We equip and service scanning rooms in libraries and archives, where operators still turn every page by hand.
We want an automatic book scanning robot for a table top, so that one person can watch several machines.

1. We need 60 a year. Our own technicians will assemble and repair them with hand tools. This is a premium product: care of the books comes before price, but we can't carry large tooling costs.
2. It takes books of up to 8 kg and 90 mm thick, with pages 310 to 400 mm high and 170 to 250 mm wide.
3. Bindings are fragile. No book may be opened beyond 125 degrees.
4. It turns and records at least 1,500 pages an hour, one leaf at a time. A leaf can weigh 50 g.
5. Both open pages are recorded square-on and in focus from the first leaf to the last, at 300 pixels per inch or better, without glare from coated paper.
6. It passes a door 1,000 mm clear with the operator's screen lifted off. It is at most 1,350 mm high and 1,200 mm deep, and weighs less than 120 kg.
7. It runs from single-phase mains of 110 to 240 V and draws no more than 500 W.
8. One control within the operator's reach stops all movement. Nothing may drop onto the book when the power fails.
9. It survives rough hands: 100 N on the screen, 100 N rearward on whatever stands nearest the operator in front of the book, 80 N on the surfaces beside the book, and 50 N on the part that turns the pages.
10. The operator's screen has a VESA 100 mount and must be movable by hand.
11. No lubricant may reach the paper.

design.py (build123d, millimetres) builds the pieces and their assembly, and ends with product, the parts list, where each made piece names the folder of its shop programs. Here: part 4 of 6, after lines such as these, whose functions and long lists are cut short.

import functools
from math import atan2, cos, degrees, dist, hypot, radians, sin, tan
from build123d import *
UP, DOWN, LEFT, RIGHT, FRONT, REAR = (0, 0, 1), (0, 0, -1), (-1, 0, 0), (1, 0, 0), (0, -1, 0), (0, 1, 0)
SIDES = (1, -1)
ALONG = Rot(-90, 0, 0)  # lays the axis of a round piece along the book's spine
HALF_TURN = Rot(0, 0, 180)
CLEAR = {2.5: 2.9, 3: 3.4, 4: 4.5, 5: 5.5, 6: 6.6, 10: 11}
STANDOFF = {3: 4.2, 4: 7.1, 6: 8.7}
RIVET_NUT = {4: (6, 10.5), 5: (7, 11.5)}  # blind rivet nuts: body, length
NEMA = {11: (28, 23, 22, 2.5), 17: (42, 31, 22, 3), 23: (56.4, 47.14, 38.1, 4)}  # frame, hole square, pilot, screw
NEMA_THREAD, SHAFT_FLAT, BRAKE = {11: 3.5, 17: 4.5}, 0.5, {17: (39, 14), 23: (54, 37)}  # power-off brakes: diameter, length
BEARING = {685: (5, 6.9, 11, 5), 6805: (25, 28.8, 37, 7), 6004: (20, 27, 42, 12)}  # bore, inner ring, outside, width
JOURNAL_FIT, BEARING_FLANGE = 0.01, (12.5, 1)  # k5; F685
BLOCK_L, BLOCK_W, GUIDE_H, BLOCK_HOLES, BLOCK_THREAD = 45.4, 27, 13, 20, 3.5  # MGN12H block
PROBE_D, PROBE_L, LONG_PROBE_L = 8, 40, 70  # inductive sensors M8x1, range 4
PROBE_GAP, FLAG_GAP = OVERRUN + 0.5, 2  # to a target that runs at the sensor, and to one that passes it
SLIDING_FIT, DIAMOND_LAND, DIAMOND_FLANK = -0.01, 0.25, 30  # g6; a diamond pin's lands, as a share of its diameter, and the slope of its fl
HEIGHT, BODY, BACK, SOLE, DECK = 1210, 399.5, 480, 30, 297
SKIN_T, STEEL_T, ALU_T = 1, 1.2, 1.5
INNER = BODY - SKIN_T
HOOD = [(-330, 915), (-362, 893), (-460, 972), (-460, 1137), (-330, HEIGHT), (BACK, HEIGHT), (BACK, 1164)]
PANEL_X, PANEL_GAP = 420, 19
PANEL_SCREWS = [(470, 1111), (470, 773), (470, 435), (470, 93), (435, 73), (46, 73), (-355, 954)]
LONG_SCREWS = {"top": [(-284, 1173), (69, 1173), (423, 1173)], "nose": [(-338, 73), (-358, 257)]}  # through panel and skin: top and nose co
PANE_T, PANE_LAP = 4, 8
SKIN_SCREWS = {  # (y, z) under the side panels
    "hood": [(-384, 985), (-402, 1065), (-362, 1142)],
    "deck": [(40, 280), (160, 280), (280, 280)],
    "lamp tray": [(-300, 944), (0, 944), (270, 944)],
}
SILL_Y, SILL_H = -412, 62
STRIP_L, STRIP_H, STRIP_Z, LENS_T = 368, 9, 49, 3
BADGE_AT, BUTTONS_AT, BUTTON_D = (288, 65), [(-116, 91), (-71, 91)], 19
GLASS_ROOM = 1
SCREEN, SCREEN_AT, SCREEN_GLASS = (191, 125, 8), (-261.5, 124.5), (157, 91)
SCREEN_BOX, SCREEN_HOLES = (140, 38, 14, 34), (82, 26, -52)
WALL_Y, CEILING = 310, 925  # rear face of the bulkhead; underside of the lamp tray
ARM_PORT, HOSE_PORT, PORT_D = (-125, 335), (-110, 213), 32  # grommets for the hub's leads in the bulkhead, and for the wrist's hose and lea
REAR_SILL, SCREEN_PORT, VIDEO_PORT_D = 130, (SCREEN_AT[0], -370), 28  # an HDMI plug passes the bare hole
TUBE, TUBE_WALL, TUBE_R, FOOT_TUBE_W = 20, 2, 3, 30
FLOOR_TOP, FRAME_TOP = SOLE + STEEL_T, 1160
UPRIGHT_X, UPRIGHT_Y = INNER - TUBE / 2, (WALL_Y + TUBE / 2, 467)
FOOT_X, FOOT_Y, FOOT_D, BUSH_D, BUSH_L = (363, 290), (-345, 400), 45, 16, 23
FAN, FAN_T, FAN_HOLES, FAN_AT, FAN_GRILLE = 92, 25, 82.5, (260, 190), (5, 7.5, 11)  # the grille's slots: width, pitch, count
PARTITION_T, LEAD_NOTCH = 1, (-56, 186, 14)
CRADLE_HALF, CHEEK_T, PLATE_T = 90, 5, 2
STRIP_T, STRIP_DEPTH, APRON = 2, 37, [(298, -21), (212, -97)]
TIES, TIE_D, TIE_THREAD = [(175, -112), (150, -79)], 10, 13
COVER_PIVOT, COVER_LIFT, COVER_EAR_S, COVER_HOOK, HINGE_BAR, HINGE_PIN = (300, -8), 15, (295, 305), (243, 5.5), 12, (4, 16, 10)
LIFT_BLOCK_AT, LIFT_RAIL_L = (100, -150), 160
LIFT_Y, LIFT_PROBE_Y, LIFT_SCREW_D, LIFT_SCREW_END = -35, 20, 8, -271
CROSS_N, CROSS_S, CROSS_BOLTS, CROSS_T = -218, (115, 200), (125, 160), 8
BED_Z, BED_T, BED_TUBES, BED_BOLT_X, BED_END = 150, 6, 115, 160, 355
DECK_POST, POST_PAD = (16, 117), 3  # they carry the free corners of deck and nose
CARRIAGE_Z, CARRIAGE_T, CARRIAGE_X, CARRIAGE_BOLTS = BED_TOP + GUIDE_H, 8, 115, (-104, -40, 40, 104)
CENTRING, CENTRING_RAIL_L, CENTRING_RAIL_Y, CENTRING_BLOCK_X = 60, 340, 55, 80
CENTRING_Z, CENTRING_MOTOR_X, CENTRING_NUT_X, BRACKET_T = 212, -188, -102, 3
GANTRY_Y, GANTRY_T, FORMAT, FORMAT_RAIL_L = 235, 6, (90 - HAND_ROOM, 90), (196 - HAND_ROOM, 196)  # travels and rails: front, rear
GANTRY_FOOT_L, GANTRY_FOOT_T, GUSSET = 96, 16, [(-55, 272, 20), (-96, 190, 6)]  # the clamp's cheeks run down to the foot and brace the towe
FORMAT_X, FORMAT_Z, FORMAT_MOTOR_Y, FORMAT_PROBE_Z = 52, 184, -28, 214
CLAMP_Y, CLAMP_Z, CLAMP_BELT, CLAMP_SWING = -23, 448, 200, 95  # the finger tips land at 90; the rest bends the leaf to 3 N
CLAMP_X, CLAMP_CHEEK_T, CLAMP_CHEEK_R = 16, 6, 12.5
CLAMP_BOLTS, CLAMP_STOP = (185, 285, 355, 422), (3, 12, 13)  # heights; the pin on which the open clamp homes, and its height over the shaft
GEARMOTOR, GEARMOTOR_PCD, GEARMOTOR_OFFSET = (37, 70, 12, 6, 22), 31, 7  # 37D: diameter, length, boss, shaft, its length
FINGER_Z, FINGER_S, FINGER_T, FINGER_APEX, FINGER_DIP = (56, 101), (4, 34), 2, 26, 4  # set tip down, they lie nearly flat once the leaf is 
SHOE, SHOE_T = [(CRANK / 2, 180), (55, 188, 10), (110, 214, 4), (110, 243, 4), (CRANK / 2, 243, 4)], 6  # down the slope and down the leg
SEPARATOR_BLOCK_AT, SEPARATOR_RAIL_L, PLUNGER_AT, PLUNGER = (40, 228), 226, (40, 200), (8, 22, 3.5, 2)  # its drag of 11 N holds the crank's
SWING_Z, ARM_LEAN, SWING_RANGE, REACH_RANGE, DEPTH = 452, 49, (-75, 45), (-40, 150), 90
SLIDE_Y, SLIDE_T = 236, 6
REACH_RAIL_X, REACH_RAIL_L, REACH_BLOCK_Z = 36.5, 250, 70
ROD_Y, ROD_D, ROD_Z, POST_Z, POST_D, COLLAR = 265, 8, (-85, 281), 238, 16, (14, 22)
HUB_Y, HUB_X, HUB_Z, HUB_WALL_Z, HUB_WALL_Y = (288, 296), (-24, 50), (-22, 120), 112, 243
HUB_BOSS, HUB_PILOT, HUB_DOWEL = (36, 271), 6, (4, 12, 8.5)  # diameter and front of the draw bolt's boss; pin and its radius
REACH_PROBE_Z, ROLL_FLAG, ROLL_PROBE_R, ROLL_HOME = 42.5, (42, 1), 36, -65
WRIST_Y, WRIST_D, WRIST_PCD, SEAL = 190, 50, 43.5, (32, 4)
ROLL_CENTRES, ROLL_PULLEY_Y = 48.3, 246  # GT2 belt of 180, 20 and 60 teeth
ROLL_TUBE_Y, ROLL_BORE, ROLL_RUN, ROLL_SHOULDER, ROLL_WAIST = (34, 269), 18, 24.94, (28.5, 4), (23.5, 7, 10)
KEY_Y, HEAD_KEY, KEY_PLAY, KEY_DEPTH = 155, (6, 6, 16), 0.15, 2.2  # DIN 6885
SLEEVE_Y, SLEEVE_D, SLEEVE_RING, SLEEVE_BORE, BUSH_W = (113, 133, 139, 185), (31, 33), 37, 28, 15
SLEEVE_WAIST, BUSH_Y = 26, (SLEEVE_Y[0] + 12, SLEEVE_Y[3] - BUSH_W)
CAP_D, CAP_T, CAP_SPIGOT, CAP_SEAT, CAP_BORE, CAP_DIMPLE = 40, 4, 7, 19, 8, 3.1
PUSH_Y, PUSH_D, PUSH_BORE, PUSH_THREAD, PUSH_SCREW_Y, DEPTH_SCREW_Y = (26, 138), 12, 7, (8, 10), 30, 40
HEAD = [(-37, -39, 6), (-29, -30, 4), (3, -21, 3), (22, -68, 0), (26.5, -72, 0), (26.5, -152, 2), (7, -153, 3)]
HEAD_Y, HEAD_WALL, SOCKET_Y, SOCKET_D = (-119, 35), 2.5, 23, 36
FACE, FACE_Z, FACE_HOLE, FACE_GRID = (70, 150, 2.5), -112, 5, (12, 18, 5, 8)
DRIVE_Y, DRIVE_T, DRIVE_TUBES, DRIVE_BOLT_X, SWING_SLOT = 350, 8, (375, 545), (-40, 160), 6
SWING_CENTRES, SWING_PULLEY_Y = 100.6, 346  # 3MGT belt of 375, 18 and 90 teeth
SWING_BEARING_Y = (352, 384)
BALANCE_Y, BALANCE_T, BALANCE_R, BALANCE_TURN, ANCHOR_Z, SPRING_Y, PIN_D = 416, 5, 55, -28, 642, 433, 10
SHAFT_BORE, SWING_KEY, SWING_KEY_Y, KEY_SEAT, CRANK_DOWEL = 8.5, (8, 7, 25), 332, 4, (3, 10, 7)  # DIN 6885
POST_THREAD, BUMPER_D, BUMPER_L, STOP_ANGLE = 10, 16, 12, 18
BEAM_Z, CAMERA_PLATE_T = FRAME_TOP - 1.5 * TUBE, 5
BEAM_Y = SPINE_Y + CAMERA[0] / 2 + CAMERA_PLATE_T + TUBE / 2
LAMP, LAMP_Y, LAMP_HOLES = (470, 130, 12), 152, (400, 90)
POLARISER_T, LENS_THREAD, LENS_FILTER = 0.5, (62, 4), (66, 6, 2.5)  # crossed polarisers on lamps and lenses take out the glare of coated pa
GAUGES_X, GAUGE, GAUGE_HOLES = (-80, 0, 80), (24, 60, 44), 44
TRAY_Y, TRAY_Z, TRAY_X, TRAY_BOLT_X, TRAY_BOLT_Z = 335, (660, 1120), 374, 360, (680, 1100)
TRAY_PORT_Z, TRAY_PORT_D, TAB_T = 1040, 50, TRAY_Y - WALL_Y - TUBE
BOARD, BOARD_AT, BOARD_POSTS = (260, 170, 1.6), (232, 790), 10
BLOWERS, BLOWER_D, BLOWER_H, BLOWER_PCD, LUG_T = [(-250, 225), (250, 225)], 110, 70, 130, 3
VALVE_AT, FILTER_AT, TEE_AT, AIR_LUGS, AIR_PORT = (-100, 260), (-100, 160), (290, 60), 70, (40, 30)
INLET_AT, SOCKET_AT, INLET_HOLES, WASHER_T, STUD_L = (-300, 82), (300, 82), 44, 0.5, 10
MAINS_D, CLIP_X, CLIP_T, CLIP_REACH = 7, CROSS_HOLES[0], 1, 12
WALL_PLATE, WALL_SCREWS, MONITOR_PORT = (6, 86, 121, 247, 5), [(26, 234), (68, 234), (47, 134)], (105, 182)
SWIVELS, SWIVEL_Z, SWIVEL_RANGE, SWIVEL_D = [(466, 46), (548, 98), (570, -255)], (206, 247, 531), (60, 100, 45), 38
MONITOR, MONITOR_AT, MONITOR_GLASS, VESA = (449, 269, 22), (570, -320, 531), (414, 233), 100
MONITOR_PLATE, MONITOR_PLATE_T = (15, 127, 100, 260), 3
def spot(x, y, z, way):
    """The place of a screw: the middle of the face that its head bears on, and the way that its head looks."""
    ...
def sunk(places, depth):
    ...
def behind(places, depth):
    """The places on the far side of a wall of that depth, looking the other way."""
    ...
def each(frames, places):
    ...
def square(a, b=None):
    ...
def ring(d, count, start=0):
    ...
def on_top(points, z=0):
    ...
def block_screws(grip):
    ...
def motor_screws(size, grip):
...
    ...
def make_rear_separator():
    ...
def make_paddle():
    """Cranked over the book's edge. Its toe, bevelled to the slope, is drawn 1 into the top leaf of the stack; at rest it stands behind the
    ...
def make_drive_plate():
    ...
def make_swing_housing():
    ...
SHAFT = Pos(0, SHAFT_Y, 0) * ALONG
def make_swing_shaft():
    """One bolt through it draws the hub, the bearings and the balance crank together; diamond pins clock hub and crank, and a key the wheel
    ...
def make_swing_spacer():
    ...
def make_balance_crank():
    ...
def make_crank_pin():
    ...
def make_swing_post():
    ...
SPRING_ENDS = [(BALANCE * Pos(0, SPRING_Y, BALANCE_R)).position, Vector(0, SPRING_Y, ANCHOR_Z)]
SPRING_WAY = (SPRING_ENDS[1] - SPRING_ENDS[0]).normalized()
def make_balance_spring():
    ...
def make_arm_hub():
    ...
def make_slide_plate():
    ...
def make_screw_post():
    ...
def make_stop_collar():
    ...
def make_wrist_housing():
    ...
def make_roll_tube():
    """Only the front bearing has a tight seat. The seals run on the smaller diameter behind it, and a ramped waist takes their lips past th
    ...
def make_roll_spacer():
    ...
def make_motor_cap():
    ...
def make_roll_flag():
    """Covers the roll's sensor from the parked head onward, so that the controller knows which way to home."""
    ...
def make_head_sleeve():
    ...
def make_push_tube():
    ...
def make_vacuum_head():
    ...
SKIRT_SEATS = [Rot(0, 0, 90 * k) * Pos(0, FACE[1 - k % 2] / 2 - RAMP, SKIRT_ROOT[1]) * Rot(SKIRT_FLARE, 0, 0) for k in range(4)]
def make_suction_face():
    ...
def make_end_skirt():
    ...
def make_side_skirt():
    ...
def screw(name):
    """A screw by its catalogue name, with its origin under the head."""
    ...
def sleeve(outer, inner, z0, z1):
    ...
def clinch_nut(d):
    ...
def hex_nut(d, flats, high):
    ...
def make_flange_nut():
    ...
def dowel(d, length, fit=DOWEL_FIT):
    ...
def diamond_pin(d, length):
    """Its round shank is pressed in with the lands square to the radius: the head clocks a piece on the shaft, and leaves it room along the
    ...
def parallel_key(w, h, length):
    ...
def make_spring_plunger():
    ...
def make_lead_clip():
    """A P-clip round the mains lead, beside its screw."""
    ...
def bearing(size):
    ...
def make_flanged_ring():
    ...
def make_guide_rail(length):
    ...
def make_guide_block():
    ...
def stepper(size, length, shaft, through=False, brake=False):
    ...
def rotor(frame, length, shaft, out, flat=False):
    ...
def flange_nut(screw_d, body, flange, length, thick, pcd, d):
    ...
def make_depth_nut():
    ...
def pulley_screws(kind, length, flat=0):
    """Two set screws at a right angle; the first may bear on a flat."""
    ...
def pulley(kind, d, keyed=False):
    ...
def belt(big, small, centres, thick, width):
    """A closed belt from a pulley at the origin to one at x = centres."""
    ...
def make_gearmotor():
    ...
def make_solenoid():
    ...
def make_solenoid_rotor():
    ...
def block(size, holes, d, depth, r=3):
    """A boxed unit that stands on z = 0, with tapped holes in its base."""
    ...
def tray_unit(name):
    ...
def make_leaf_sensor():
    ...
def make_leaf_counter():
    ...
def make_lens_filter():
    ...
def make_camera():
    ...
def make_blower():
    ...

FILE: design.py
def air_unit(w, depth, r, height):
    reach, z = AIR_PORT
    with BuildPart() as unit:
        extrude(span(-w / 2, w / 2, -depth / 2, depth / 2, r), height, dir=UP)
        boss(12, -reach, reach, [spot(0, 0, z, RIGHT)])
        with BuildSketch():
            SlotCenterToCenter(AIR_LUGS, 14, rotation=90)
        extrude(amount=LUG_T)
        drill(on_top(ring(AIR_LUGS, 2, 90), LUG_T), CLEAR[4], LUG_T)
    return unit.part


def make_fan():
    with BuildPart() as fan:
        with BuildSketch(Plane.XY.offset(-PARTITION_T)):
            RectangleRounded(FAN, FAN, 6)
            Circle(FAN / 2 - 2, mode=Mode.SUBTRACT)
            Circle(18)
            with PolarLocations(30, 7):
                Rectangle(32, 3, rotation=15)
            with Locations(square(FAN_HOLES)):
                Circle(1.9, mode=Mode.SUBTRACT)
        extrude(amount=-FAN_T)
    return fan.part


def panel_socket(body, flange, depth):
    with BuildPart() as socket:
        extrude(flange, 3, dir=UP)
        extrude(body, depth, dir=DOWN)
        slab(-8, 8, -8, 6, -10, 3, Mode.SUBTRACT)
        drill(on_top(ring(INLET_HOLES, 2), 3), CLEAR[3], 3)
    return socket.part


def make_levelling_foot():
    with BuildPart() as foot:
        turned((0, 0), (FOOT_D - 2, 0), (FOOT_D, 1), (FOOT_D, 11), (FOOT_D - 4, 13), (10, 14), (10, 52), (0, 52))
        hexagon(14, 13, 19)
    return foot.part


def make_push_button():
    with BuildPart() as button:
        turned((0, -32), (16, -32), (16, -14), (BUTTON_D, -14), (BUTTON_D, 0), (22, 0), (22, 1), (18, 2.5), (15, 2.5), (15, 1.5), (13, 1.5), (13, 2.5), (0, 2.5))
    return button.part


def rebate(size, face, depth):
    w, h = (v / 2 + GLASS_ROOM for v in size)
    slab(-w, w, -h, h, face - depth, face, Mode.SUBTRACT)


def make_touch_screen():
    with BuildPart() as screen:
        with BuildSketch():
            RectangleRounded(*SCREEN[:2], 4)
        extrude(amount=SCREEN[2])
        w, h, depth, y = SCREEN_BOX
        slab(-w / 2, w / 2, y - h / 2, y + h / 2, -depth, 0)
        rebate(SCREEN_GLASS, SCREEN[2], 1)
        drill([spot(s * SCREEN_HOLES[0], y, 0, DOWN) for s in SIDES for y in SCREEN_HOLES[1:]], 3, 6.5)
    return screen.part


def make_monitor():
    with BuildPart() as monitor:
        with BuildSketch():
            RectangleRounded(*MONITOR[:2], 9)
        extrude(amount=-MONITOR[2])
        chamfer(monitor.edges().group_by(Axis.Z)[-1], 1.5)
        with BuildSketch(Plane.XY.offset(-MONITOR[2])):  # the rear hump
            RectangleRounded(280, 190, 15)
        extrude(amount=MONITOR[2] - MONITOR_BACK)
        rebate(MONITOR_GLASS, 0, 1.5)
        drill(behind(on_top(square(VESA)), MONITOR_BACK), 4, 8)  # VESA 100
    return monitor.part


def glass(size, t):
    with BuildPart() as pane:
        slab(-size[0] / 2, size[0] / 2, -size[1] / 2, size[1] / 2, -t, 0)
    return pane.part


def spindle(k):
    """The pin of swivel k, with the peg that ends its swing. The first has no head: the arm drops onto it."""
    at = Pos(*SWIVELS[k], SWIVEL_Z[k])
    boss(20, 0, 28, [at])
    if k:
        boss(24, 24, 28, [at])
    boss(4, 0, 4, [at * Pos(14.5, 0, 0)])


def eye(k):
    """The bore of swivel k, and the arc that the peg runs in."""
    at = Pos(*SWIVELS[k], SWIVEL_Z[k])
    boss(20.1, 0, 28.1, [at], Mode.SUBTRACT)
    boss(24.1, 23.95, 28.1, [at], Mode.SUBTRACT)
    with BuildSketch(Plane(at)) as arc:
        with BuildLine() as path:
            CenterArc((0, 0), 14.5, 0, -SWIVEL_RANGE[k])
        SlotArc(path.wires()[0], 4.1)
    extrude(arc.sketch, 4.5, dir=UP, mode=Mode.SUBTRACT)


def bar(a, b, width, z0, z1):
    """A rounded bar between two points of the plan."""
    with BuildSketch(Plane.XY.offset(z0)) as plan:
        with Locations(((a[0] + b[0]) / 2, (a[1] + b[1]) / 2)):
            SlotCenterToCenter(dist(a, b), width, rotation=degrees(atan2(b[1] - a[1], b[0] - a[0])))
    extrude(plan.sketch, z1 - z0, dir=UP)


def make_wall_bracket():
    *plate, t = WALL_PLATE
    (x, y), z = SWIVELS[0], SWIVEL_Z[0]
    with BuildPart() as bracket:
        with BuildSketch(Plane.YZ.offset(PANEL_X)):
            add(span(*plate, 6))
        extrude(amount=t)
        slab(PANEL_X + t, x, y - SWIVEL_D / 2, y + SWIVEL_D / 2, z - 50, z - 3)
        boss(SWIVEL_D, z - 50, z - 3, [Pos(x, y, 0)])
        boss(SWIVEL_D - 3, z - 3, z, [Pos(x, y, 0)])
        spindle(0)
        drill(WALL_BOLTS, CLEAR[6], t)
    return bracket.part


def make_monitor_link():
    with BuildPart() as link:
        bar(*SWIVELS[:2], SWIVEL_D, *SWIVEL_Z[:2])
        eye(0)
        spindle(1)
    return link.part


def make_monitor_arm():
    (a, b), (low, high) = SWIVELS[1:], SWIVEL_Z[1:]
    length = dist(a, b)
    side = Plane((*a, 0), x_dir=(b[0] - a[0], b[1] - a[1], 0), z_dir=(b[1] - a[1], a[0] - b[0], 0))
    with BuildPart() as arm:
        boss(SWIVEL_D - 3, low, low + 92, [Pos(*a, 0)])
        boss(SWIVEL_D - 3, high - 60, high, [Pos(*b, 0)])
        with BuildSketch(side):
            add(outline([(8, low + 26), (length - 8, high - 58), (length - 8, high - 6), (8, low + 90)]))
        extrude(amount=15, both=True)
        with BuildSketch(side):  # the cable cover under it
            under = [toward((8, low + 26), (length - 8, high - 58), along) for along in (45, 330)]
            add(outline([*under, *((u + 6, z - 8) for u, z in under[::-1])]))
        extrude(amount=15, both=True)
        boss(9, -SWIVEL_D / 2, SWIVEL_D / 2, [side.location * Pos(u, low + z, 0) for u, z in ((6, 50), (14, 38))])  # pivot screws
        eye(1)
        spindle(2)
    return arm.part


def make_vesa_head():
    (x, y), z, back = SWIVELS[2], SWIVEL_Z[2], MONITOR_AT[1] + MONITOR_BACK
    with BuildPart() as head:
        with BuildSketch(xz(back)):
            with Locations((x, MONITOR_AT[2])):
                RectangleRounded(VESA + 16, VESA + 16, 8)
        extrude(amount=-4)
        boss(SWIVEL_D - 3, z, z + 34, [Pos(x, y, 0)])
        slab(x - 15, x + 15, back + 4, y, z, z + 34)
        eye(2)
        drill(VESA_SCREWS, CLEAR[4], 4)
    return head.part


def grommet(hole, t, bore):
    with BuildPart() as part:
        turned((bore, -2), (hole + 4, -2), (hole + 6, 0), (hole - 0.2, 0), (hole - 0.2, t), (hole + 1.2, t), (hole - 1, t + 3), (bore, t + 3))
    return part.part


def make_hose_barb():
    with BuildPart() as barb:
        turned((8, -8), (12, -8), (12, 0), (10, 0), (10, 20), (8, 20))
        hexagon(14, 0, 5)
        boss(8, -8, 20, mode=Mode.SUBTRACT)
    return barb.part


def rod(d, z0, z1):
    with BuildPart() as part:
        boss(d, z0, z1)
    return part.part


# Standard fasteners, by the joint that they make: group: (piece, body, places). Those on moving links go in with thread locker.

FASTENER = {
    **{f"Button screw M{s}": f"ISO7380 M{s}" for s in ("3x6", "3x8", "3x10", "4x8", "4x10", "4x12", "4x30", "6x20")},
    **{f"Cap screw M{s}": f"ISO4762 M{s}" for s in ("2.5x8", "3x8", "3x12", "3x20", "4x8", "4x12", "4x16", "4x20", "5x12", "5x16", "8x150")},
    **{f"Tapping screw {s}": f"TAPPING {s}" for s in ("2.2x6.5", "2.9x13", "2.9x19", "3.5x9.5", "4.8x9.5")},
    **{f"Washer screw M{s}": f"SEMS M{s}" for s in ("3x8", "3x10", "3x12", "3x16", "3x20", "5x16")},
    **{f"Set screw M{s}": f"ISO4026 M{s}" for s in ("3x4", "4x5", "6x8")},
    "Hexagon bolt M6x16": "ISO4017 M6x16",
    "Flange screw M3x10": "FLANGED M3x10",
}
PANEL_FIXINGS = skin_screws(PANEL_SCREWS, PANEL_X)
FIXINGS = {
    "panel standoffs": ("Panel standoff", "frame", skin_screws(PANEL_SCREWS, INNER)),
    "panel spacers": ("Panel spacer", "frame", skin_screws(sum(LONG_SCREWS.values(), []), INNER)),
    "monitor standoffs": ("Monitor standoff", "frame", [spot(INNER - MONITOR_PLATE_T, y, z, RIGHT) for y, z in WALL_SCREWS]),
    "board standoffs": ("Board standoff", "frame", sunk(BOARD_SCREWS, BOARD[2] + BOARD_POSTS)),
    "floor nuts": ("Clinch nut M4", "frame", behind(FLOOR_SCREWS, LUG_T + STEEL_T)),
    "inlet nuts": ("Clinch nut M3", "frame", behind(INLET_SCREWS, 3 + STEEL_T)),
    **{f"{name} nuts": ("Clinch nut M4", "frame", skin_nuts(name, STEEL_T if name in ("nose", "deck") else ALU_T)) for name in SKIN_SCREWS | LONG_SCREWS},
    **{name: ("Button screw M4x8", "frame", skin_screws(points)) for name, points in SKIN_SCREWS.items()},
    **{name: ("Button screw M4x30", "frame", skin_screws(points, PANEL_X)) for name, points in LONG_SCREWS.items()},
    "panels": ("Button screw M4x8", "frame", PANEL_FIXINGS),
    "bulkhead": ("Button screw M4x12", "frame", BULKHEAD_SCREWS),
    "bulkhead nuts": ("Rivet nut M4", "frame", sunk(BULKHEAD_SCREWS, ALU_T)),
    "deck rear": ("Button screw M4x8", "frame", DECK_SCREWS),
    "deck rear nuts": ("Clinch nut M4", "frame", DECK_NUTS),
    "deck posts": ("Cap screw M5x16", "frame", DECK_POST_SCREWS),

    "clips": ("Cap screw M5x12", "frame", CLIP_SCREWS),
    "clip nuts": ("Rivet nut M5", "frame", sunk(CLIP_SCREWS, CLIP_T)),
    "rear cover": ("Button screw M4x12", "frame", REAR_SCREWS),
    "rear nuts": ("Rivet nut M4", "frame", sunk(REAR_SCREWS, ALU_T)),
    "tray": ("Button screw M4x8", "frame", TRAY_SCREWS),
    "air units": ("Button screw M4x8", "frame", FLOOR_SCREWS),
    "tray units": ("Button screw M4x8", "frame", UNIT_SCREWS),
    "lamps": ("Button screw M4x8", "frame", LAMP_SCREWS),
    "gauges": ("Button screw M4x8", "frame", GAUGE_SCREWS),
    "board": ("Button screw M3x6", "frame", BOARD_SCREWS),
    "inlet": ("Button screw M3x8", "frame", INLET_SCREWS),
    "fans": ("Tapping screw 4.8x9.5", "frame", FAN_SCREWS),
    "screen top": ("Button screw M3x8", "frame", SCREEN_UPPER),
    "screen foot": ("Button screw M3x6", "frame", SCREEN_LOWER),
    "wedge": ("Tapping screw 3.5x9.5", "frame", WEDGE_FOOT_SCREWS),
    "right camera": ("Cap screw M4x12", "frame", each(CAMERAS[:1], CAMERA_SCREWS)),
    "left camera": ("Cap screw M4x12", "frame", each(CAMERAS[1:], CAMERA_SCREWS)),
    "camera plates": ("Cap screw M5x16", "frame", BEAM_BOLTS),
    "beam nuts": ("Rivet nut M5", "frame", sunk(BEAM_BOLTS, CAMERA_PLATE_T)),
    "wall bracket": ("Button screw M6x20", "frame", WALL_BOLTS),
    "monitor": ("Button screw M4x10", "monitor", VESA_SCREWS),
    "bed": ("Washer screw M5x16", "frame", each([SPINE], BED_BOLTS + STRINGER_BOLTS)),
    "bed nuts": ("Rivet nut M5", "frame", each([SPINE], sunk(BED_BOLTS, BED_T))),
    "stringer nuts": ("Rivet nut M5", "frame", each([SPINE], sunk(STRINGER_BOLTS, BED_T))),
    "centring rails": ("Cap screw M3x8", "frame", each([SPINE], CENTRING_RAIL_SCREWS)),
    "centring bracket": ("Button screw M4x8", "frame", each([SPINE], CENTRING_FOOT_SCREWS)),
    "centring motor": ("Cap screw M4x12", "frame", behind(each([SPINE * CENTRING_MOTOR], motor_screws(23, 0)), 5)),
    "motor nuts": ("Clinch nut M4", "frame", each([SPINE * CENTRING_MOTOR], motor_screws(23, BRACKET_T))),
    "centring sensor": ("Sensor nut", "frame", [SPINE * spot(CENTRING_MOTOR_X, 0, CENTRING_PROBE.position.Z, LEFT)]),
    "centring nut": ("Cap screw M4x8", "carriage", each([SPINE], CENTRING_NUT_SCREWS)),
    "nut bracket": ("Button screw M4x8", "carriage", each([SPINE], NUT_FOOT_SCREWS)),
    "carriage plate": ("Washer screw M3x12", "carriage", each(each([SPINE], CENTRING_BLOCKS), block_screws(CARRIAGE_T))),
    "carriers": ("Cap screw M4x12", "carriage", each([SPINE], CARRIAGE_SCREWS)),
    "drive plate": ("Washer screw M5x16", "frame", each([SWING], DRIVE_BOLTS)),
    "drive nuts": ("Rivet nut M5", "frame", each([SWING], sunk(DRIVE_BOLTS, DRIVE_T))),
    "swing housing": ("Cap screw M4x16", "frame", each([SWING * SWING_HOUSING], FLANGE_SCREWS)),
    "swing motor": ("Cap screw M4x20", "frame", behind(each([SWING * SWING_MOTOR], motor_screws(23, 0)), 5)),
    "swing motor nuts": ("Flange nut M4", "frame", each([SWING * SWING_MOTOR], motor_screws(23, DRIVE_T))),
    "swing sensor": ("Sensor nut", "frame", sunk([SWING * SWING_PROBE], BALANCE_Y - FLAG_GAP - DRIVE_Y - DRIVE_T)),
    "swing posts": ("Cap screw M5x16", "frame", each([SWING], POST_SCREWS)),
    "swing pinion": ("Set screw M4x5", "swing rotor", each([SWING * SWING_PULLEYS[1]], pulley_screws("3M 18", 5, SHAFT_FLAT))),
    "swing wheel": ("Set screw M6x8", "hub", each([ARM * SWING_PULLEYS[0]], pulley_screws("3M 90", 8))),
    "draw bolt": ("Cap screw M8x150", "hub", [BALANCE * DRAW_BOLT]),
    "crank pin": ("Cap screw M5x12", "hub", [BALANCE * CRANK_PIN_SCREW]),
    "reach block": ("Washer screw M3x16", "hub", each([ARM], REACH_BLOCK_SCREWS)),
    "reach motor": ("Cap screw M3x12", "hub", each([ARM * REACH_MOTOR], motor_screws(17, HUB_Z[1] - HUB_WALL_Z))),
    "reach sensor": ("Sensor nut", "hub", [ARM * Plane((REACH_RAIL_X, HUB_Y[0], REACH_PROBE_Z), x_dir=RIGHT, z_dir=FRONT).location]),
    "reach rail": ("Cap screw M3x8", "slide", each([ARM], REACH_RAIL_SCREWS)),
    "screw post": ("Cap screw M5x16", "slide", [ARM * POST_SCREW]),
    "reach screw": ("Set screw M4x5", "slide", [ARM * spot(0, ROD_Y + ROD_D / 2 + 5, POST_Z, REAR)]),
    "stop collar": ("Set screw M3x4", "slide", [ARM * spot(0, ROD_Y + ROD_D / 2 + 4, COLLAR_Z + COLLAR[1] / 2, REAR)]),
    "wrist housing": ("Cap screw M3x12", "slide", each([WRIST * WRIST_HOUSING], WRIST_SCREWS)),
    "roll motor": ("Flange screw M3x10", "slide", each([WRIST * ROLL_MOTOR], motor_screws(17, SLIDE_T))),
    "roll sensor": ("Sensor nut", "slide", sunk([ARM * ROLL_PROBE], ROLL_PROBE.position.Y - SLIDE_Y - SLIDE_T)),
    "roll pinion": ("Set screw M3x4", "roll rotor", each([WRIST * ROLL_PULLEYS[1]], pulley_screws("GT2 20", 4, SHAFT_FLAT))),
    "roll wheel": ("Set screw M4x5", "roll tube", each([WRIST * ROLL_PULLEYS[0]], pulley_screws("GT2 60", 5))),
    "depth motor": ("Cap screw M2.5x8", "roll tube", each([ROLL * MOTOR_CAP], motor_screws(11, CAP_T))),
    "motor cap": ("Set screw M3x4", "roll tube", [ROLL * CAP_SET_SCREW]),
    "push tube": ("Cap screw M3x20", "head", [ROLL * PUSH_SCREW]),
    "leaf sensor": ("Tapping screw 2.9x13", "front crank", each([SEPARATORS[0] * LEAF_SENSOR], UNIT_HOLES)),
    "solenoid": ("Tapping screw 2.9x13", "rear crank", each([SEPARATORS[1] * SOLENOID], UNIT_HOLES)),
    "leaf counter": ("Tapping screw 2.9x19", "rear crank", each([SEPARATORS[1] * LEAF_COUNTER], COUNTER_SCREWS)),
    "tower cover": ("Tapping screw 2.9x13", "front gantry", each(TOWERS[:1], COVER_SCREWS)),
    "guard": ("Button screw M3x8", "front gantry", each(TOWERS[:1], GUARD_SCREWS)),
}
HANDS, ENDS = ("right", "left"), ("front", "rear")
for hand, half in zip(HANDS, HALVES):
    FIXINGS |= {
        f"{hand} cross plate": ("Cap screw M4x12", "carriage", each([half], CROSS_SCREWS)),
        f"{hand} lift motor": ("Cap screw M3x12", "carriage", each([half * LIFT_MOTOR], motor_screws(17, CROSS_T))),
        f"{hand} lift sensor": ("Sensor nut", "carriage", [half * spot(TIES[0][0], LIFT_PROBE_Y, CROSS_N - CROSS_T, DOWN)]),
        f"{hand} lift rails": ("Cap screw M3x8", "carriage", each([half], LIFT_RAIL_SCREWS)),
        f"{hand} cheeks": ("Button screw M3x8", f"{hand} half", each([half], LIFT_BLOCK_SCREWS)),
        f"{hand} ties": ("Hexagon bolt M6x16", f"{hand} half", each([half], TIE_BOLTS)),
        f"{hand} screw block": ("Set screw M4x5", f"{hand} half", each([half * LIFT_EYE], EYE_SCREWS)),
        f"{hand} plate nuts": ("Clinch nut M4", f"{hand} half", each([half], PLATE_NUTS)),
        f"{hand} plate": ("Button screw M4x12", f"{hand} half", each([half], PLATE_SCREWS)),
        f"{hand} hinge": ("Button screw M4x12", f"{hand} half", each([half], HINGE_SCREWS)),
        f"{hand} knobs": ("Knurled screw", f"{hand} half", each([half], KNOBS)),
    }
for k, (end, tower, drive, clamp) in enumerate(zip(ENDS, TOWERS, FORMAT_DRIVES, CLAMPS)):
    gantry = f"{end} gantry"
    FIXINGS |= {
        f"{end} rail": ("Cap screw M3x8", "frame", FORMAT_RAIL_SCREWS[k]),
        f"{end} rail end": ("Cap screw M3x8", "frame", FORMAT_END_SCREWS[k]),
        f"{end} bracket": ("Button screw M4x8", "frame", each([drive], FORMAT_FOOT_SCREWS)),
        f"{end} format motor": ("Washer screw M3x8", "frame", each([drive * FORMAT_MOTOR], motor_screws(17, BRACKET_T))),
        f"{end} format sensor": ("Sensor nut", "frame", [drive * spot(0, FORMAT_MOTOR_Y, FORMAT_PROBE_Z, FRONT)]),
        f"{end} format nut": ("Button screw M3x10", gantry, each([drive], FORMAT_NUT_SCREWS)),
        f"{end} foot": ("Washer screw M3x20", gantry, each(each([tower], FORMAT_BLOCKS), block_screws(GANTRY_FOOT_T))),
        f"{end} gussets": ("Cap screw M4x12", gantry, each([tower], GANTRY_FOOT_SCREWS)),
        f"{end} clamp cheeks": ("Cap screw M3x12", gantry, each([tower], CLAMP_CHEEK_SCREWS[1] + CLAMP_CHEEK_SCREWS[-1])),
        f"{end} clamp motor": ("Flange screw M3x10", gantry, each([clamp], CLAMP_MOTOR_SCREWS)),
        f"{end} separator rail": ("Cap screw M3x8", gantry, SEPARATOR_RAIL_SCREWS[k]),
        f"{end} shoe": ("Washer screw M3x10", f"{end} crank", SHOE_SCREWS[k]),
        f"{end} plunger": ("Plunger nut", f"{end} crank", behind([PLUNGERS[k]], GUIDE_H + SHOE_T)),
        f"{end} clamp pinion": ("Set screw M3x4", f"{end} clamp rotor", each([clamp * CLAMP_PULLEYS[1]], pulley_screws("GT2 30", 4, SHAFT_FLAT))),
        f"{end} clamp shaft": ("Set screw M3x4", f"{end} clamp", each([clamp], HUB_SET_SCREWS + each(CLAMP_PULLEYS[:1], pulley_screws("GT2 30 plain", 4)))),
        f"{end} leaf": ("Button screw M3x8", f"{end} clamp", each([clamp], LEAF_SCREWS)),
        f"{end} finger block": ("Tapping screw 2.2x6.5", f"{end} clamp", each([clamp], LEAF_TIP_SCREWS)),
    }


def places(piece):
    return [p for kind, _, where in FIXINGS.values() if kind == piece for p in where]


def fixings(group):
    """The names of a group's copies."""
    piece, _, where = FIXINGS[group]
    before = sum(len(w) for kind, _, w in list(FIXINGS.values())[:list(FIXINGS).index(group)] if kind == piece)
    return [f"{piece}-{before + k + 1}" for k in range(len(where))]


def screws(piece):
    return [p * screw(FASTENER[piece]) for p in places(piece)]


def copies(where, piece):
    return [p * piece for p in where]


RIM_X, WINDOW_RIM_X = PANEL_X - ALU_T - (PANEL_GAP - 0.5) / 2, PANEL_X - ALU_T - (PANEL_GAP - PANE_T - 1) / 2
MOTOR_L = {"lift": 40, "roll": 40, "format": 40, "depth": 30, "centring": 56, "swing": 113}
FACE_PLACE = ROLL * Plane((HEAD[4][0], sum(HEAD_Y) / 2, FACE_Z), x_dir=DOWN, z_dir=RIGHT).location
CLAMP_BEARINGS = each(CLAMPS, [CLAMP_AXIS * Rot(turn, 0, 0) * Pos(0, 0, CLAMP_X + CLAMP_CHEEK_T + BEARING_FLANGE[1] - BEARING[685][3]) for turn in (0, 180)])
WRIST_BEARINGS = [WRIST * WRIST_HOUSING * Pos(0, 0, z) for z in (0, WRIST_L - BEARING[6805][3])]
SWING_BEARINGS = [SWING * Pos(0, y, 0) * ALONG for y in SWING_BEARING_Y]
PROBES = [SPINE * CENTRING_PROBE, *each(FORMAT_DRIVES, [FORMAT_PROBE]), *each(HALVES, [LIFT_PROBE]), ARM * REACH_PROBE, ARM * ROLL_PROBE]
CROSS_TUBES = [*(t * Pos(0, BED_TUBES, BED_Z - TUBE / 2) for t in (SPINE, SPINE * HALF_TURN)), *(Pos(0, DRIVE_Y - TUBE / 2, z) * ALONG for z in DRIVE_TUBES), Pos(0, BEAM_Y, BEAM_Z) * Rot(90, 0, 0)]

if __name__ == "__main__":
    assembly = Compound(children=[
        Location() * make_floor(),  # Floor-1
        *copies([Pos(INNER, 0, 0), Pos(-BODY, 0, 0)], make_side_skin()),  # Side skin
        *copies([Pos(s * UPRIGHT_X, y, FLOOR_TOP) * Rot(0, 0, a) for y, a in zip(UPRIGHT_Y, (0, 180)) for s in SIDES], make_upright()),  # Upright
        *copies([Pos(s * UPRIGHT_X, WALL_Y, FRAME_TOP - TUBE / 2) * Rot(90, 0, 0) for s in SIDES], make_top_rail()),  # Top rail
        *copies(CROSS_TUBES, make_cross_tube()),  # Cross tube
        *copies([Pos(0, y, FLOOR_TOP + TUBE / 2) for y in FOOT_Y], make_foot_tube()),  # Foot tube
        *copies([f * Pos(0, 0, FLOOR_TOP) for f in FEET], make_foot_bush()),  # Foot bush
        *copies([t * Pos(0, 0, BED_Z - TUBE / 2) for t in (SPINE, SPINE * HALF_TURN)], make_bed_stringer()),  # Bed stringer
        Pos(0, FOOT_Y[0], FLOOR_TOP + TUBE) * make_bed_brace(),  # Bed brace-1
        Location() * make_partition(),  # Partition-1
        Pos(INNER, 0, 0) * make_monitor_plate(),  # Monitor plate-1
        Pos(INNER - MONITOR_PLATE_T - TUBE / 2, MONITOR_PLATE[0] + TUBE / 2, FLOOR_TOP) * make_monitor_post(),  # Monitor post-1
        *copies([Pos(s * TRAY_BOLT_X, TRAY_Y - TAB_T / 2, z) * ALONG * Rot(0, 0, 90 - s * 90) for s in SIDES for z in TRAY_BOLT_Z], make_tray_tab()),  # Tray tab
        *copies(FEET, make_levelling_foot()),  # Levelling foot
        *copies([f * Pos(0, 0, SOLE - 5) for f in FEET], hex_nut(10, 16, 5)),  # Lock nut
        Location() * make_hood(),  # Hood-1
        Location() * make_right_hood_cheek(),  # Right hood cheek-1
        Location() * make_left_hood_cheek(),  # Left hood cheek-1
        Location() * make_top(),  # Top-1
        BROW.location * Pos(0, dist(*HOOD[2:4]) / 2, 0) * make_hood_panel(),  # Hood panel-1
        CHIN.location * Pos(0, dist(*HOOD[1:3]) / 2, 0) * make_chin_panel(),  # Chin panel-1
        Location() * make_nose(),  # Nose-1
        Location() * make_right_nose_cheek(),  # Right nose cheek-1
        Location() * make_left_nose_cheek(),  # Left nose cheek-1
        Location() * make_nose_rim(),  # Nose rim-1
        BREAST.location * Pos(*BADGE_AT, 0) * make_badge(),  # Badge-1
        Location() * make_console_wedge(),  # Console wedge-1
        CONSOLE * make_touch_screen(),  # Touch screen-1
        CONSOLE * Pos(0, 0, SCREEN[2]) * glass(SCREEN_GLASS, 1),  # Touch glass-1
        BUTTONS[0] * make_push_button(),  # Stop button-1
        BUTTONS[1] * make_push_button(),  # Start button-1
        *copies(sunk(BUTTONS, STEEL_T + 3), hex_nut(BUTTON_D, 22, 3)),  # Button nut
        Pos(0, SILL_Y, STRIP_Z) * Rot(90, 0, 0) * make_light_lens(),  # Light lens-1
        Pos(0, SILL_Y + STEEL_T, STRIP_Z) * Rot(90, 0, 0) * glass((STRIP_L, 12), 3),  # LED strip-1
        Location() * make_deck(),  # Deck-1
        Location() * make_deck_rim(),  # Deck rim-1
        *copies(DECK_POSTS, make_deck_post()),  # Deck post
        *copies([p * Pos(0, 0, DECK_POST[1]) * Rot(180, 0, 0) for p in DECK_POSTS], rod(DECK_POST[0], -POST_PAD, 0)),  # Post pad
        spot(*HOSE_PORT, DECK, DOWN) * grommet(PORT_D, STEEL_T, PORT_D - 4),  # Deck grommet-1
        Location() * make_bulkhead(),  # Bulkhead-1
        Pos(ARM_PORT[0], WALL_Y - ALU_T, ARM_PORT[1]) * ALONG * grommet(PORT_D, ALU_T, PORT_D - 4),  # Grommet-1
        spot(PANEL_X, *MONITOR_PORT, LEFT) * grommet(VIDEO_PORT_D, ALU_T, MAINS_D + 1),  # Monitor grommet-1
        spot(INNER - MONITOR_PLATE_T, *MONITOR_PORT, RIGHT) * grommet(VIDEO_PORT_D, MONITOR_PLATE_T + SKIN_T, MAINS_D + 1),  # Wall grommet-1
        spot(*SCREEN_PORT, DECK - STEEL_T, UP) * grommet(VIDEO_PORT_D, STEEL_T, MAINS_D + 1),  # Console grommet-1
        spot(0, TRAY_Y + ALU_T, TRAY_PORT_Z, FRONT) * grommet(TRAY_PORT_D, ALU_T, TRAY_PORT_D - 5),  # Tray grommet-1
        Location() * make_rear_cover(),  # Rear cover-1
        Pos(SWING_CENTRES, REAR_Y + ALU_T, SWING_Z) * make_brake_cap(),  # Brake cap-1
        Pos(PANEL_X - ALU_T, 0, 0) * make_right_panel(),  # Right panel-1
        Pos(-PANEL_X, 0, 0) * make_left_panel(),  # Left panel-1
        *copies([Pos(s * RIM_X, 0, 0) for s in SIDES], make_front_rim()),  # Front rim
        *copies([Pos(s * RIM_X, 0, 0) for s in SIDES], make_rear_rim()),  # Rear rim
        *copies([Pos(s * WINDOW_RIM_X, 0, 0) for s in SIDES], make_window_rim()),  # Window rim
        *copies([Pos(BODY, 0, 0), Pos(-BODY - PANE_T, 0, 0)], make_window_pane()),  # Window pane
        Location() * make_lamp_tray(),  # Lamp tray-1
        *copies([p * Rot(180, 0, 0) for p in LAMPS], block(LAMP, square(*LAMP_HOLES), 4, 8)),  # LED lamp
        *copies([p * Pos(0, 0, -LAMP[2]) for p in LAMPS], glass((LAMP[0] - 6, LAMP[1] - 6), POLARISER_T)),  # Lamp polariser
        GAUGES[1] * block(GAUGE, ring(GAUGE_HOLES, 2, 90), 4, 8),  # Laser gauge-1
        *copies(GAUGES[::2], block(GAUGE, ring(GAUGE_HOLES, 2, 90), 4, 8)),  # Height sensor
        *copies(CAMERA_MOUNTS, make_camera_plate()),  # Camera plate
        *copies(CAMERAS, make_camera()),  # Camera
        *copies(CAMERAS, make_lens_filter()),  # Lens polariser
        Location() * make_electronics_tray(),  # Electronics tray-1
        BOARD_PLACE * make_motion_board(),  # Motion board-1
        UNIT_PLACES["Drive supply"] * tray_unit("Drive supply"),  # Drive supply-1
        UNIT_PLACES["Camera supply"] * tray_unit("Camera supply"),  # Camera supply-1
        UNIT_PLACES["Safety relay"] * tray_unit("Safety relay"),  # Safety relay-1
        UNIT_PLACES["Computer"] * tray_unit("Computer"),  # Computer-1
        UNIT_PLACES["Fuse block"] * tray_unit("Fuse block"),  # Fuse block-1
        *copies(CLIP_SCREWS, make_lead_clip()),  # Lead clip
        *copies(BLOWER_PLACES, make_blower()),  # Blower
        AIR_PLACES[0] * air_unit(40, 48, 3, 70),  # Vacuum valve-1
        AIR_PLACES[1] * air_unit(50, 50, 24, 80),  # Air filter-1
        AIR_PLACES[2] * air_unit(24, 24, 11, 50),  # Air manifold-1
        *copies(FANS, make_fan()),  # Fan
        INLET * panel_socket(span(-14.2, 14.2, -29.2, 29.2, 2), span(-27, 27, -33, 33, 6), 45),  # Mains inlet-1
        SOCKET * panel_socket(span(-11.8, 11.8, -11.8, 11.8, 11.7), span(-27, 27, -16, 16, 6), 30),  # Network socket-1
        *copies([p for p, _ in STUDS], rod(4, 0, STUD_L)),  # Earth stud
        *copies([p * Pos(0, 0, t) for p, t in STUDS], sleeve(8, 4.3, 0, WASHER_T)),  # Toothed washer
        *copies([p * Pos(0, 0, t + WASHER_T) for p, t in STUDS], hex_nut(4, 7, 3.2)),  # Earth nut
        Location() * make_wall_bracket(),  # Wall bracket-1
        Location() * make_monitor_link(),  # Monitor link-1
        Location() * make_monitor_arm(),  # Monitor arm-1
        Location() * make_vesa_head(),  # VESA head-1
        SCREEN_FACE * make_monitor(),  # Monitor-1
        SCREEN_FACE * Pos(0, 0, -0.5) * glass(MONITOR_GLASS, 1),  # Monitor glass-1
        SPINE * make_bed(),  # Bed-1
        *copies(each([SPINE], CENTRING_RAILS), make_guide_rail(CENTRING_RAIL_L)),  # Centring rail
        *copies(each([SPINE], CENTRING_BLOCKS), make_guide_block()),  # Centring block
        SPINE * make_centring_bracket(),  # Centring bracket-1
        SPINE * CENTRING_MOTOR * stepper(23, MOTOR_L["centring"], 12),  # Centring motor-1
        SPINE * CENTRING_MOTOR * rotor(NEMA[23][0], MOTOR_L["centring"], 12, 150),  # Centring screw-1

        SPINE * CENTRING_NUT * flange_nut(12, 18, 32, 20, 6, 25, 4),  # Centring nut-1
        SPINE * make_nut_bracket(),  # Nut bracket-1
        SPINE * make_carriage_plate(),  # Carriage plate-1
        *copies([SPINE, SPINE * HALF_TURN], make_carrier()),  # Carrier
        *copies(HALVES, make_cross_plate()),  # Cross plate
        *copies(each(HALVES, [LIFT_MOTOR]), stepper(17, MOTOR_L["lift"], LIFT_SCREW_D, through=True)),  # Lift motor
        *copies(each(HALVES, [LIFT_EYE]), rod(LIFT_SCREW_D, LIFT_SCREW_END - TIES[1][1], -TIE_D / 2)),  # Lift screw
        *copies(each(HALVES, LIFT_RAILS), make_guide_rail(LIFT_RAIL_L)),  # Lift rail
        *copies(each(HALVES, LIFT_BLOCKS), make_guide_block()),  # Lift block
        *copies(each(HALVES, [Location(), Pos(0, -2 * CRADLE_HALF - CHEEK_T, 0)]), make_cradle_cheek()),  # Cradle cheek
        *copies(each(HALVES, [Pos(s, 0, n) * ALONG for s, n in TIES]), make_tie_rod()),  # Tie rod
        *copies(each(HALVES, [LIFT_EYE]), make_screw_block()),  # Screw block
        *copies(HALVES, make_cradle_plate()),  # Cradle plate
        *copies(each(HALVES, [APRON_FACE.location]), make_cradle_apron()),  # Cradle apron
        *copies(each(HALVES, [Location(), Pos(0, -2 * (CRADLE_HALF + CHEEK_T) - STRIP_T, 0)]), make_side_strip()),  # Side strip
        *copies(each(HALVES, [COVER_HINGE]), make_hinge_bar()),  # Hinge bar
        *copies(each(HALVES, sunk(HINGE_ENDS, HINGE_PIN[2])), dowel(*HINGE_PIN[:2])),  # Hinge pin
        *copies(HALVES, make_cover_pad()),  # Cover pad
        *copies(each(HALVES, [COVER]), make_cover_plate()),  # Cover plate
        *copies(each(HALVES, COVER_SPRINGS), make_cover_spring()),  # Cover spring
        FORMAT_RAILS[0] * make_guide_rail(FORMAT_RAIL_L[0]),  # Front format rail-1
        FORMAT_RAILS[1] * make_guide_rail(FORMAT_RAIL_L[1]),  # Rear format rail-1
        *copies(each(TOWERS[:1], FORMAT_BLOCKS), make_guide_block()),  # Front format block
        *copies(each(TOWERS[1:], FORMAT_BLOCKS), make_guide_block()),  # Rear format block
        *copies(FORMAT_DRIVES, make_format_bracket()),  # Format bracket
        *copies(each(FORMAT_DRIVES, [FORMAT_MOTOR]), stepper(17, MOTOR_L["format"], 8)),  # Format motor
        *copies(each(FORMAT_DRIVES, [FORMAT_MOTOR]), rotor(NEMA[17][0], MOTOR_L["format"], 8, 125)),  # Format screw
        *copies(each(FORMAT_DRIVES, [FORMAT_NUT]), flange_nut(8, 10.2, 22, 15, 3.5, 16, 3)),  # Format nut
        *copies(TOWERS, make_gantry_foot()),  # Gantry foot
        *copies(GANTRIES, make_gantry_plate()),  # Gantry plate
        *copies(TOWERS, make_motor_cheek()),  # Motor cheek
        *copies(TOWERS, make_bearing_cheek()),  # Bearing cheek
        *copies(each(CLAMPS, [CLAMP_STOP_PIN]), dowel(*CLAMP_STOP[:2])),  # Stop pin
        *copies(CLAMP_BEARINGS, bearing(685)[0]),  # Clamp bearing inner
        *copies(CLAMP_BEARINGS, make_flanged_ring()),  # Clamp bearing outer
        *copies(each(CLAMPS, [CLAMP_AXIS * Pos(0, 0, -CLAMP_X - CLAMP_CHEEK_T - BEARING_FLANGE[1])]), dowel(BEARING[685][0], 60, SLIDING_FIT)),  # Clamp shaft
        *copies(each(CLAMPS, [CLAMP_MOTOR]), make_gearmotor()),  # Clamp motor
        *copies(each(CLAMPS, [CLAMP_MOTOR * HALF_TURN]), rotor(25, 22, *GEARMOTOR[3:], flat=True)),  # Clamp motor shaft
        *copies(each(CLAMPS, CLAMP_PULLEYS[:1]), pulley("GT2 30 plain", 3)),  # Clamp pulley
        *copies(each(CLAMPS, CLAMP_PULLEYS[1:]), pulley("GT2 30", 3)),  # Clamp pinion
        *copies(each(CLAMPS, [CLAMP_PULLEYS[0] * Rot(0, 0, -90)]), belt("GT2 30", "GT2 30", CLAMP_BELT, 1.4, 6)),  # Clamp belt
        *copies(CLAMPS, make_clamp_hub()),  # Clamp hub
        *copies(CLAMPS, make_clamp_leaf()),  # Clamp leaf
        *copies(CLAMPS, make_leaf_keeper()),  # Leaf keeper
        *copies(CLAMPS, make_finger_block()),  # Finger block
        *copies(each(CLAMPS, [f * Pos(0, -s * FINGER_T / 2, 0) for f, s in zip(FINGERS, SIDES)]), make_finger()),  # Finger
        TOWERS[0] * make_tower_cover(),  # Tower cover-1
        TOWERS[0] * make_clamp_guard(),  # Clamp guard-1
        *copies(CRANK_TUBES, make_crank_neck()),  # Crank neck
        *copies(CRANK_LEGS, make_crank_leg()),  # Crank leg
        *copies(CRANK_LEGS, make_crank_shoe()),  # Crank shoe
        *copies(SEPARATOR_RAILS, make_guide_rail(SEPARATOR_RAIL_L)),  # Separator rail
        *copies(sum(SEPARATOR_BLOCKS, []), make_guide_block()),  # Separator block
        *copies(PLUNGERS, make_spring_plunger()),  # Spring plunger
        SEPARATORS[0] * make_front_separator(),  # Front separator-1
        SEPARATORS[1] * make_rear_separator(),  # Rear separator-1
        SEPARATORS[0] * LEAF_SENSOR * make_leaf_sensor(),  # Leaf sensor-1
        SEPARATORS[1] * LEAF_COUNTER * make_leaf_counter(),  # Leaf counter-1
        SEPARATORS[1] * SOLENOID * make_solenoid(),  # Solenoid-1
        SEPARATORS[1] * PADDLE * make_solenoid_rotor(),  # Solenoid rotor-1
        SEPARATORS[1] * PADDLE * make_paddle(),  # Paddle-1
        SWING * make_drive_plate(),  # Drive plate-1
        SWING * SWING_HOUSING * make_swing_housing(),  # Swing housing-1
        *copies(SWING_BEARINGS, bearing(6004)[0]),  # Swing bearing inner
        *copies(SWING_BEARINGS, bearing(6004)[1]),  # Swing bearing outer
        *copies([b * Pos(0, 0, BEARING[6004][3]) for b in SWING_BEARINGS], make_swing_spacer()),  # Swing spacer
        ARM * SHAFT * make_swing_shaft(),  # Swing shaft-1
        ARM * SWING_KEY_PLACE * parallel_key(*SWING_KEY),  # Swing key-1
        ARM * HUB_PIN * Rot(0, 0, 90) * Pos(0, 0, -HUB_DOWEL[1] / 2) * diamond_pin(*HUB_DOWEL[:2]),  # Hub dowel-1
        *copies(each([BALANCE], behind(CRANK_PINS, 0)), Rot(0, 0, 90) * diamond_pin(*CRANK_DOWEL[:2])),  # Crank dowel
        SWING * SWING_MOTOR * stepper(23, MOTOR_L["swing"], 8, brake=True),  # Swing motor-1
        SWING * SWING_MOTOR * HALF_TURN * rotor(NEMA[23][0], MOTOR_L["swing"], 8, 30, flat=True),  # Swing rotor-1
        ARM * SWING_PULLEYS[0] * pulley("3M 90", 6, keyed=True),  # Swing wheel-1
        SWING * SWING_PULLEYS[1] * pulley("3M 18", 4),  # Swing pinion-1
        SWING * SWING_PULLEYS[0] * belt("3M 90", "3M 18", SWING_CENTRES, 2.4, 15),  # Swing belt-1
        BALANCE * make_balance_crank(),  # Balance crank-1
        BALANCE * Pos(0, BALANCE_Y + BALANCE_T, BALANCE_R) * ALONG * make_crank_pin(),  # Crank pin-1
        *copies(each([SWING], SWING_POSTS), make_swing_post()),  # Swing post
        *copies([SWING * p * Pos(0, 0, BALANCE_Y - DRIVE_Y - DRIVE_T) for p in SWING_POSTS[1:]], sleeve(BUMPER_D, PIN_D - 0.5, -BUMPER_L / 2, BUMPER_L / 2)),  # Bumper
        SWING * SWING_PROBE * rod(PROBE_D, -LONG_PROBE_L, 0),  # Swing sensor-1
        spot(*(SPRING_ENDS[0] + SPRING_WAY * PIN_D / 2), SPRING_WAY) * make_balance_spring(),  # Balance spring-1
        ARM * make_arm_hub(),  # Arm hub-1
        ARM * REACH_MOTOR * stepper(17, MOTOR_L["lift"], ROD_D, through=True, brake=True),  # Reach motor-1
        ARM * Pos(0, ROD_Y, 0) * rod(ROD_D, *ROD_Z),  # Reach screw-1
        ARM * REACH_RAIL * make_guide_rail(REACH_RAIL_L),  # Reach rail-1
        ARM * REACH_BLOCK * make_guide_block(),  # Reach block-1
        ARM * make_slide_plate(),  # Slide plate-1
        ARM * Pos(0, SLIDE_Y + SLIDE_T, POST_Z) * ALONG * make_screw_post(),  # Screw post-1
        ARM * Pos(0, ROD_Y, COLLAR_Z) * make_stop_collar(),  # Stop collar-1
        WRIST * WRIST_HOUSING * make_wrist_housing(),  # Wrist housing-1
        *copies(WRIST_BEARINGS, bearing(6805)[0]),  # Wrist bearing inner
        *copies(WRIST_BEARINGS, bearing(6805)[1]),  # Wrist bearing outer
        *copies([WRIST * WRIST_HOUSING * Pos(0, 0, z) for z in (8, WRIST_L - 8 - SEAL[1])], sleeve(SEAL[0], BEARING[6805][0] - 0.3, 0, SEAL[1])),  # Lip seal
        WRIST * WRIST_HOUSING * WRIST_PORT * make_hose_barb(),  # Hose barb-1
        WRIST * ROLL_MOTOR * stepper(17, MOTOR_L["roll"], 5, brake=True),  # Roll motor-1
        WRIST * ROLL_MOTOR * Rot(0, 0, 90) * rotor(NEMA[17][0], MOTOR_L["roll"], 5, 25, flat=True),  # Roll rotor-1
        WRIST * ROLL_PULLEYS[1] * pulley("GT2 20", 3),  # Roll pinion-1
        WRIST * ROLL_PULLEYS[0] * pulley("GT2 60", 4),  # Roll wheel-1
        WRIST * Pos(0, ROLL_PULLEY_Y, 0) * ALONG * belt("GT2 60", "GT2 20", ROLL_CENTRES, 1.4, 6),  # Roll belt-1
        ROLL * Pos(0, ROLL_TUBE_Y[0], 0) * ALONG * make_roll_tube(),  # Roll tube-1
        ROLL * Pos(0, SLIDE_Y, 0) * ALONG * make_roll_spacer(),  # Roll spacer-1
        ROLL * MOTOR_CAP * make_motor_cap(),  # Motor cap-1
        ROLL * MOTOR_CAP * make_roll_flag(),  # Roll flag-1
        ROLL * DEPTH_MOTOR * stepper(11, MOTOR_L["depth"], 5),  # Depth motor-1
        ROLL * DEPTH_MOTOR * rotor(NEMA[11][0], MOTOR_L["depth"], 5, DEPTH_MOTOR.position.Y - DEPTH_SCREW_Y),  # Depth screw-1
        ROLL * Pos(0, PUSH_Y[1] + 4, 0) * Rot(90, 0, 0) * make_depth_nut(),  # Depth nut-1
        ROLL * Pos(0, PUSH_Y[0], 0) * ALONG * make_push_tube(),  # Push tube-1
        ROLL * Pos(0, SLEEVE_Y[0], 0) * ALONG * make_head_sleeve(),  # Head sleeve-1
        ROLL * KEY_PLACE * parallel_key(*HEAD_KEY),  # Head key-1
        *copies([ROLL * Pos(0, y, 0) * ALONG for y in BUSH_Y], sleeve(SLEEVE_BORE, BEARING[6805][0], 0, BUSH_W)),  # Sleeve bush
        ROLL * make_vacuum_head(),  # Vacuum head-1
        FACE_PLACE * make_suction_face(),  # Suction face-1
        *copies(each([FACE_PLACE], SKIRT_SEATS[::2]), make_end_skirt()),  # End skirt
        *copies(each([FACE_PLACE], SKIRT_SEATS[1::2]), make_side_skirt()),  # Side skirt
        *copies(PROBES, rod(PROBE_D, -PROBE_L, 0)),  # Home sensor
        *copies(places("Sensor nut"), hex_nut(PROBE_D, 13, 4)),  # Sensor nut
        *copies(places("Plunger nut"), hex_nut(PLUNGER[0], 13, 4)),  # Plunger nut
        *copies(places("Flange nut M4"), make_flange_nut()),  # Flange nut M4
        *copies(places("Panel standoff"), sleeve(STANDOFF[4], 4, 0, SKIN_T + PANEL_GAP)),  # Panel standoff
        *copies(places("Panel spacer"), sleeve(STANDOFF[4], 4.2, 0, SKIN_T + PANEL_GAP)),  # Panel spacer
        *copies(places("Monitor standoff"), sleeve(STANDOFF[6], 6, 0, MONITOR_PLATE_T + SKIN_T + PANEL_GAP)),  # Monitor standoff
        *copies(places("Board standoff"), sleeve(STANDOFF[3], 3, 0, BOARD_POSTS)),  # Board standoff
        *copies(places("Clinch nut M3"), clinch_nut(3)),  # Clinch nut M3
        *copies(places("Clinch nut M4"), clinch_nut(4)),  # Clinch nut M4
        *copies(places("Rivet nut M4"), sleeve(RIVET_NUT[4][0], 4, -RIVET_NUT[4][1], 0)),  # Rivet nut M4
        *copies(places("Rivet nut M5"), sleeve(RIVET_NUT[5][0], 5, -RIVET_NUT[5][1], 0)),  # Rivet nut M5
        *copies(places("Knurled screw"), screw("DIN464 M4x12")),  # Knurled screw
        *screws("Button screw M3x6"),  # Button screw M3x6
        *screws("Button screw M3x8"),  # Button screw M3x8
        *screws("Button screw M3x10"),  # Button screw M3x10
        *screws("Button screw M4x8"),  # Button screw M4x8
        *screws("Button screw M4x10"),  # Button screw M4x10
        *screws("Button screw M4x12"),  # Button screw M4x12
        *screws("Button screw M4x30"),  # Button screw M4x30
        *screws("Button screw M6x20"),  # Button screw M6x20
        *screws("Cap screw M2.5x8"),  # Cap screw M2.5x8
        *screws("Cap screw M3x8"),  # Cap screw M3x8
        *screws("Cap screw M3x12"),  # Cap screw M3x12
        *screws("Cap screw M3x20"),  # Cap screw M3x20
        *screws("Cap screw M4x8"),  # Cap screw M4x8
        *screws("Cap screw M4x12"),  # Cap screw M4x12
        *screws("Cap screw M4x16"),  # Cap screw M4x16
        *screws("Cap screw M4x20"),  # Cap screw M4x20
        *screws("Cap screw M5x12"),  # Cap screw M5x12
        *screws("Cap screw M5x16"),  # Cap screw M5x16
        *screws("Cap screw M8x150"),  # Cap screw M8x150
        *screws("Washer screw M3x8"),  # Washer screw M3x8
        *screws("Washer screw M3x10"),  # Washer screw M3x10
        *screws("Washer screw M3x12"),  # Washer screw M3x12
        *screws("Washer screw M3x16"),  # Washer screw M3x16
        *screws("Washer screw M3x20"),  # Washer screw M3x20
        *screws("Washer screw M5x16"),  # Washer screw M5x16
        *screws("Tapping screw 2.2x6.5"),  # Tapping screw 2.2x6.5
        *screws("Tapping screw 2.9x13"),  # Tapping screw 2.9x13
        *screws("Tapping screw 2.9x19"),  # Tapping screw 2.9x19
        *screws("Tapping screw 3.5x9.5"),  # Tapping screw 3.5x9.5
        *screws("Tapping screw 4.8x9.5"),  # Tapping screw 4.8x9.5
        *screws("Set screw M3x4"),  # Set screw M3x4
        *screws("Set screw M4x5"),  # Set screw M4x5
        *screws("Set screw M6x8"),  # Set screw M6x8
        *screws("Flange screw M3x10"),  # Flange screw M3x10
        *screws("Hexagon bolt M6x16"),  # Hexagon bolt M6x16
    ])

    # The product

    def made(name, material, finish, **more):
        return {name: {"folder": name.lower().replace(" ", "_"), "material": material, "finish": finish, **more}}

    def bought(name, what, grams, finish="black plastic", material="steel", threads=(), **more):
        return {name: {"bought": what, "grams": grams, "finish": finish, "material": material, **({"threads": list(threads)} if threads else {}), **more}}
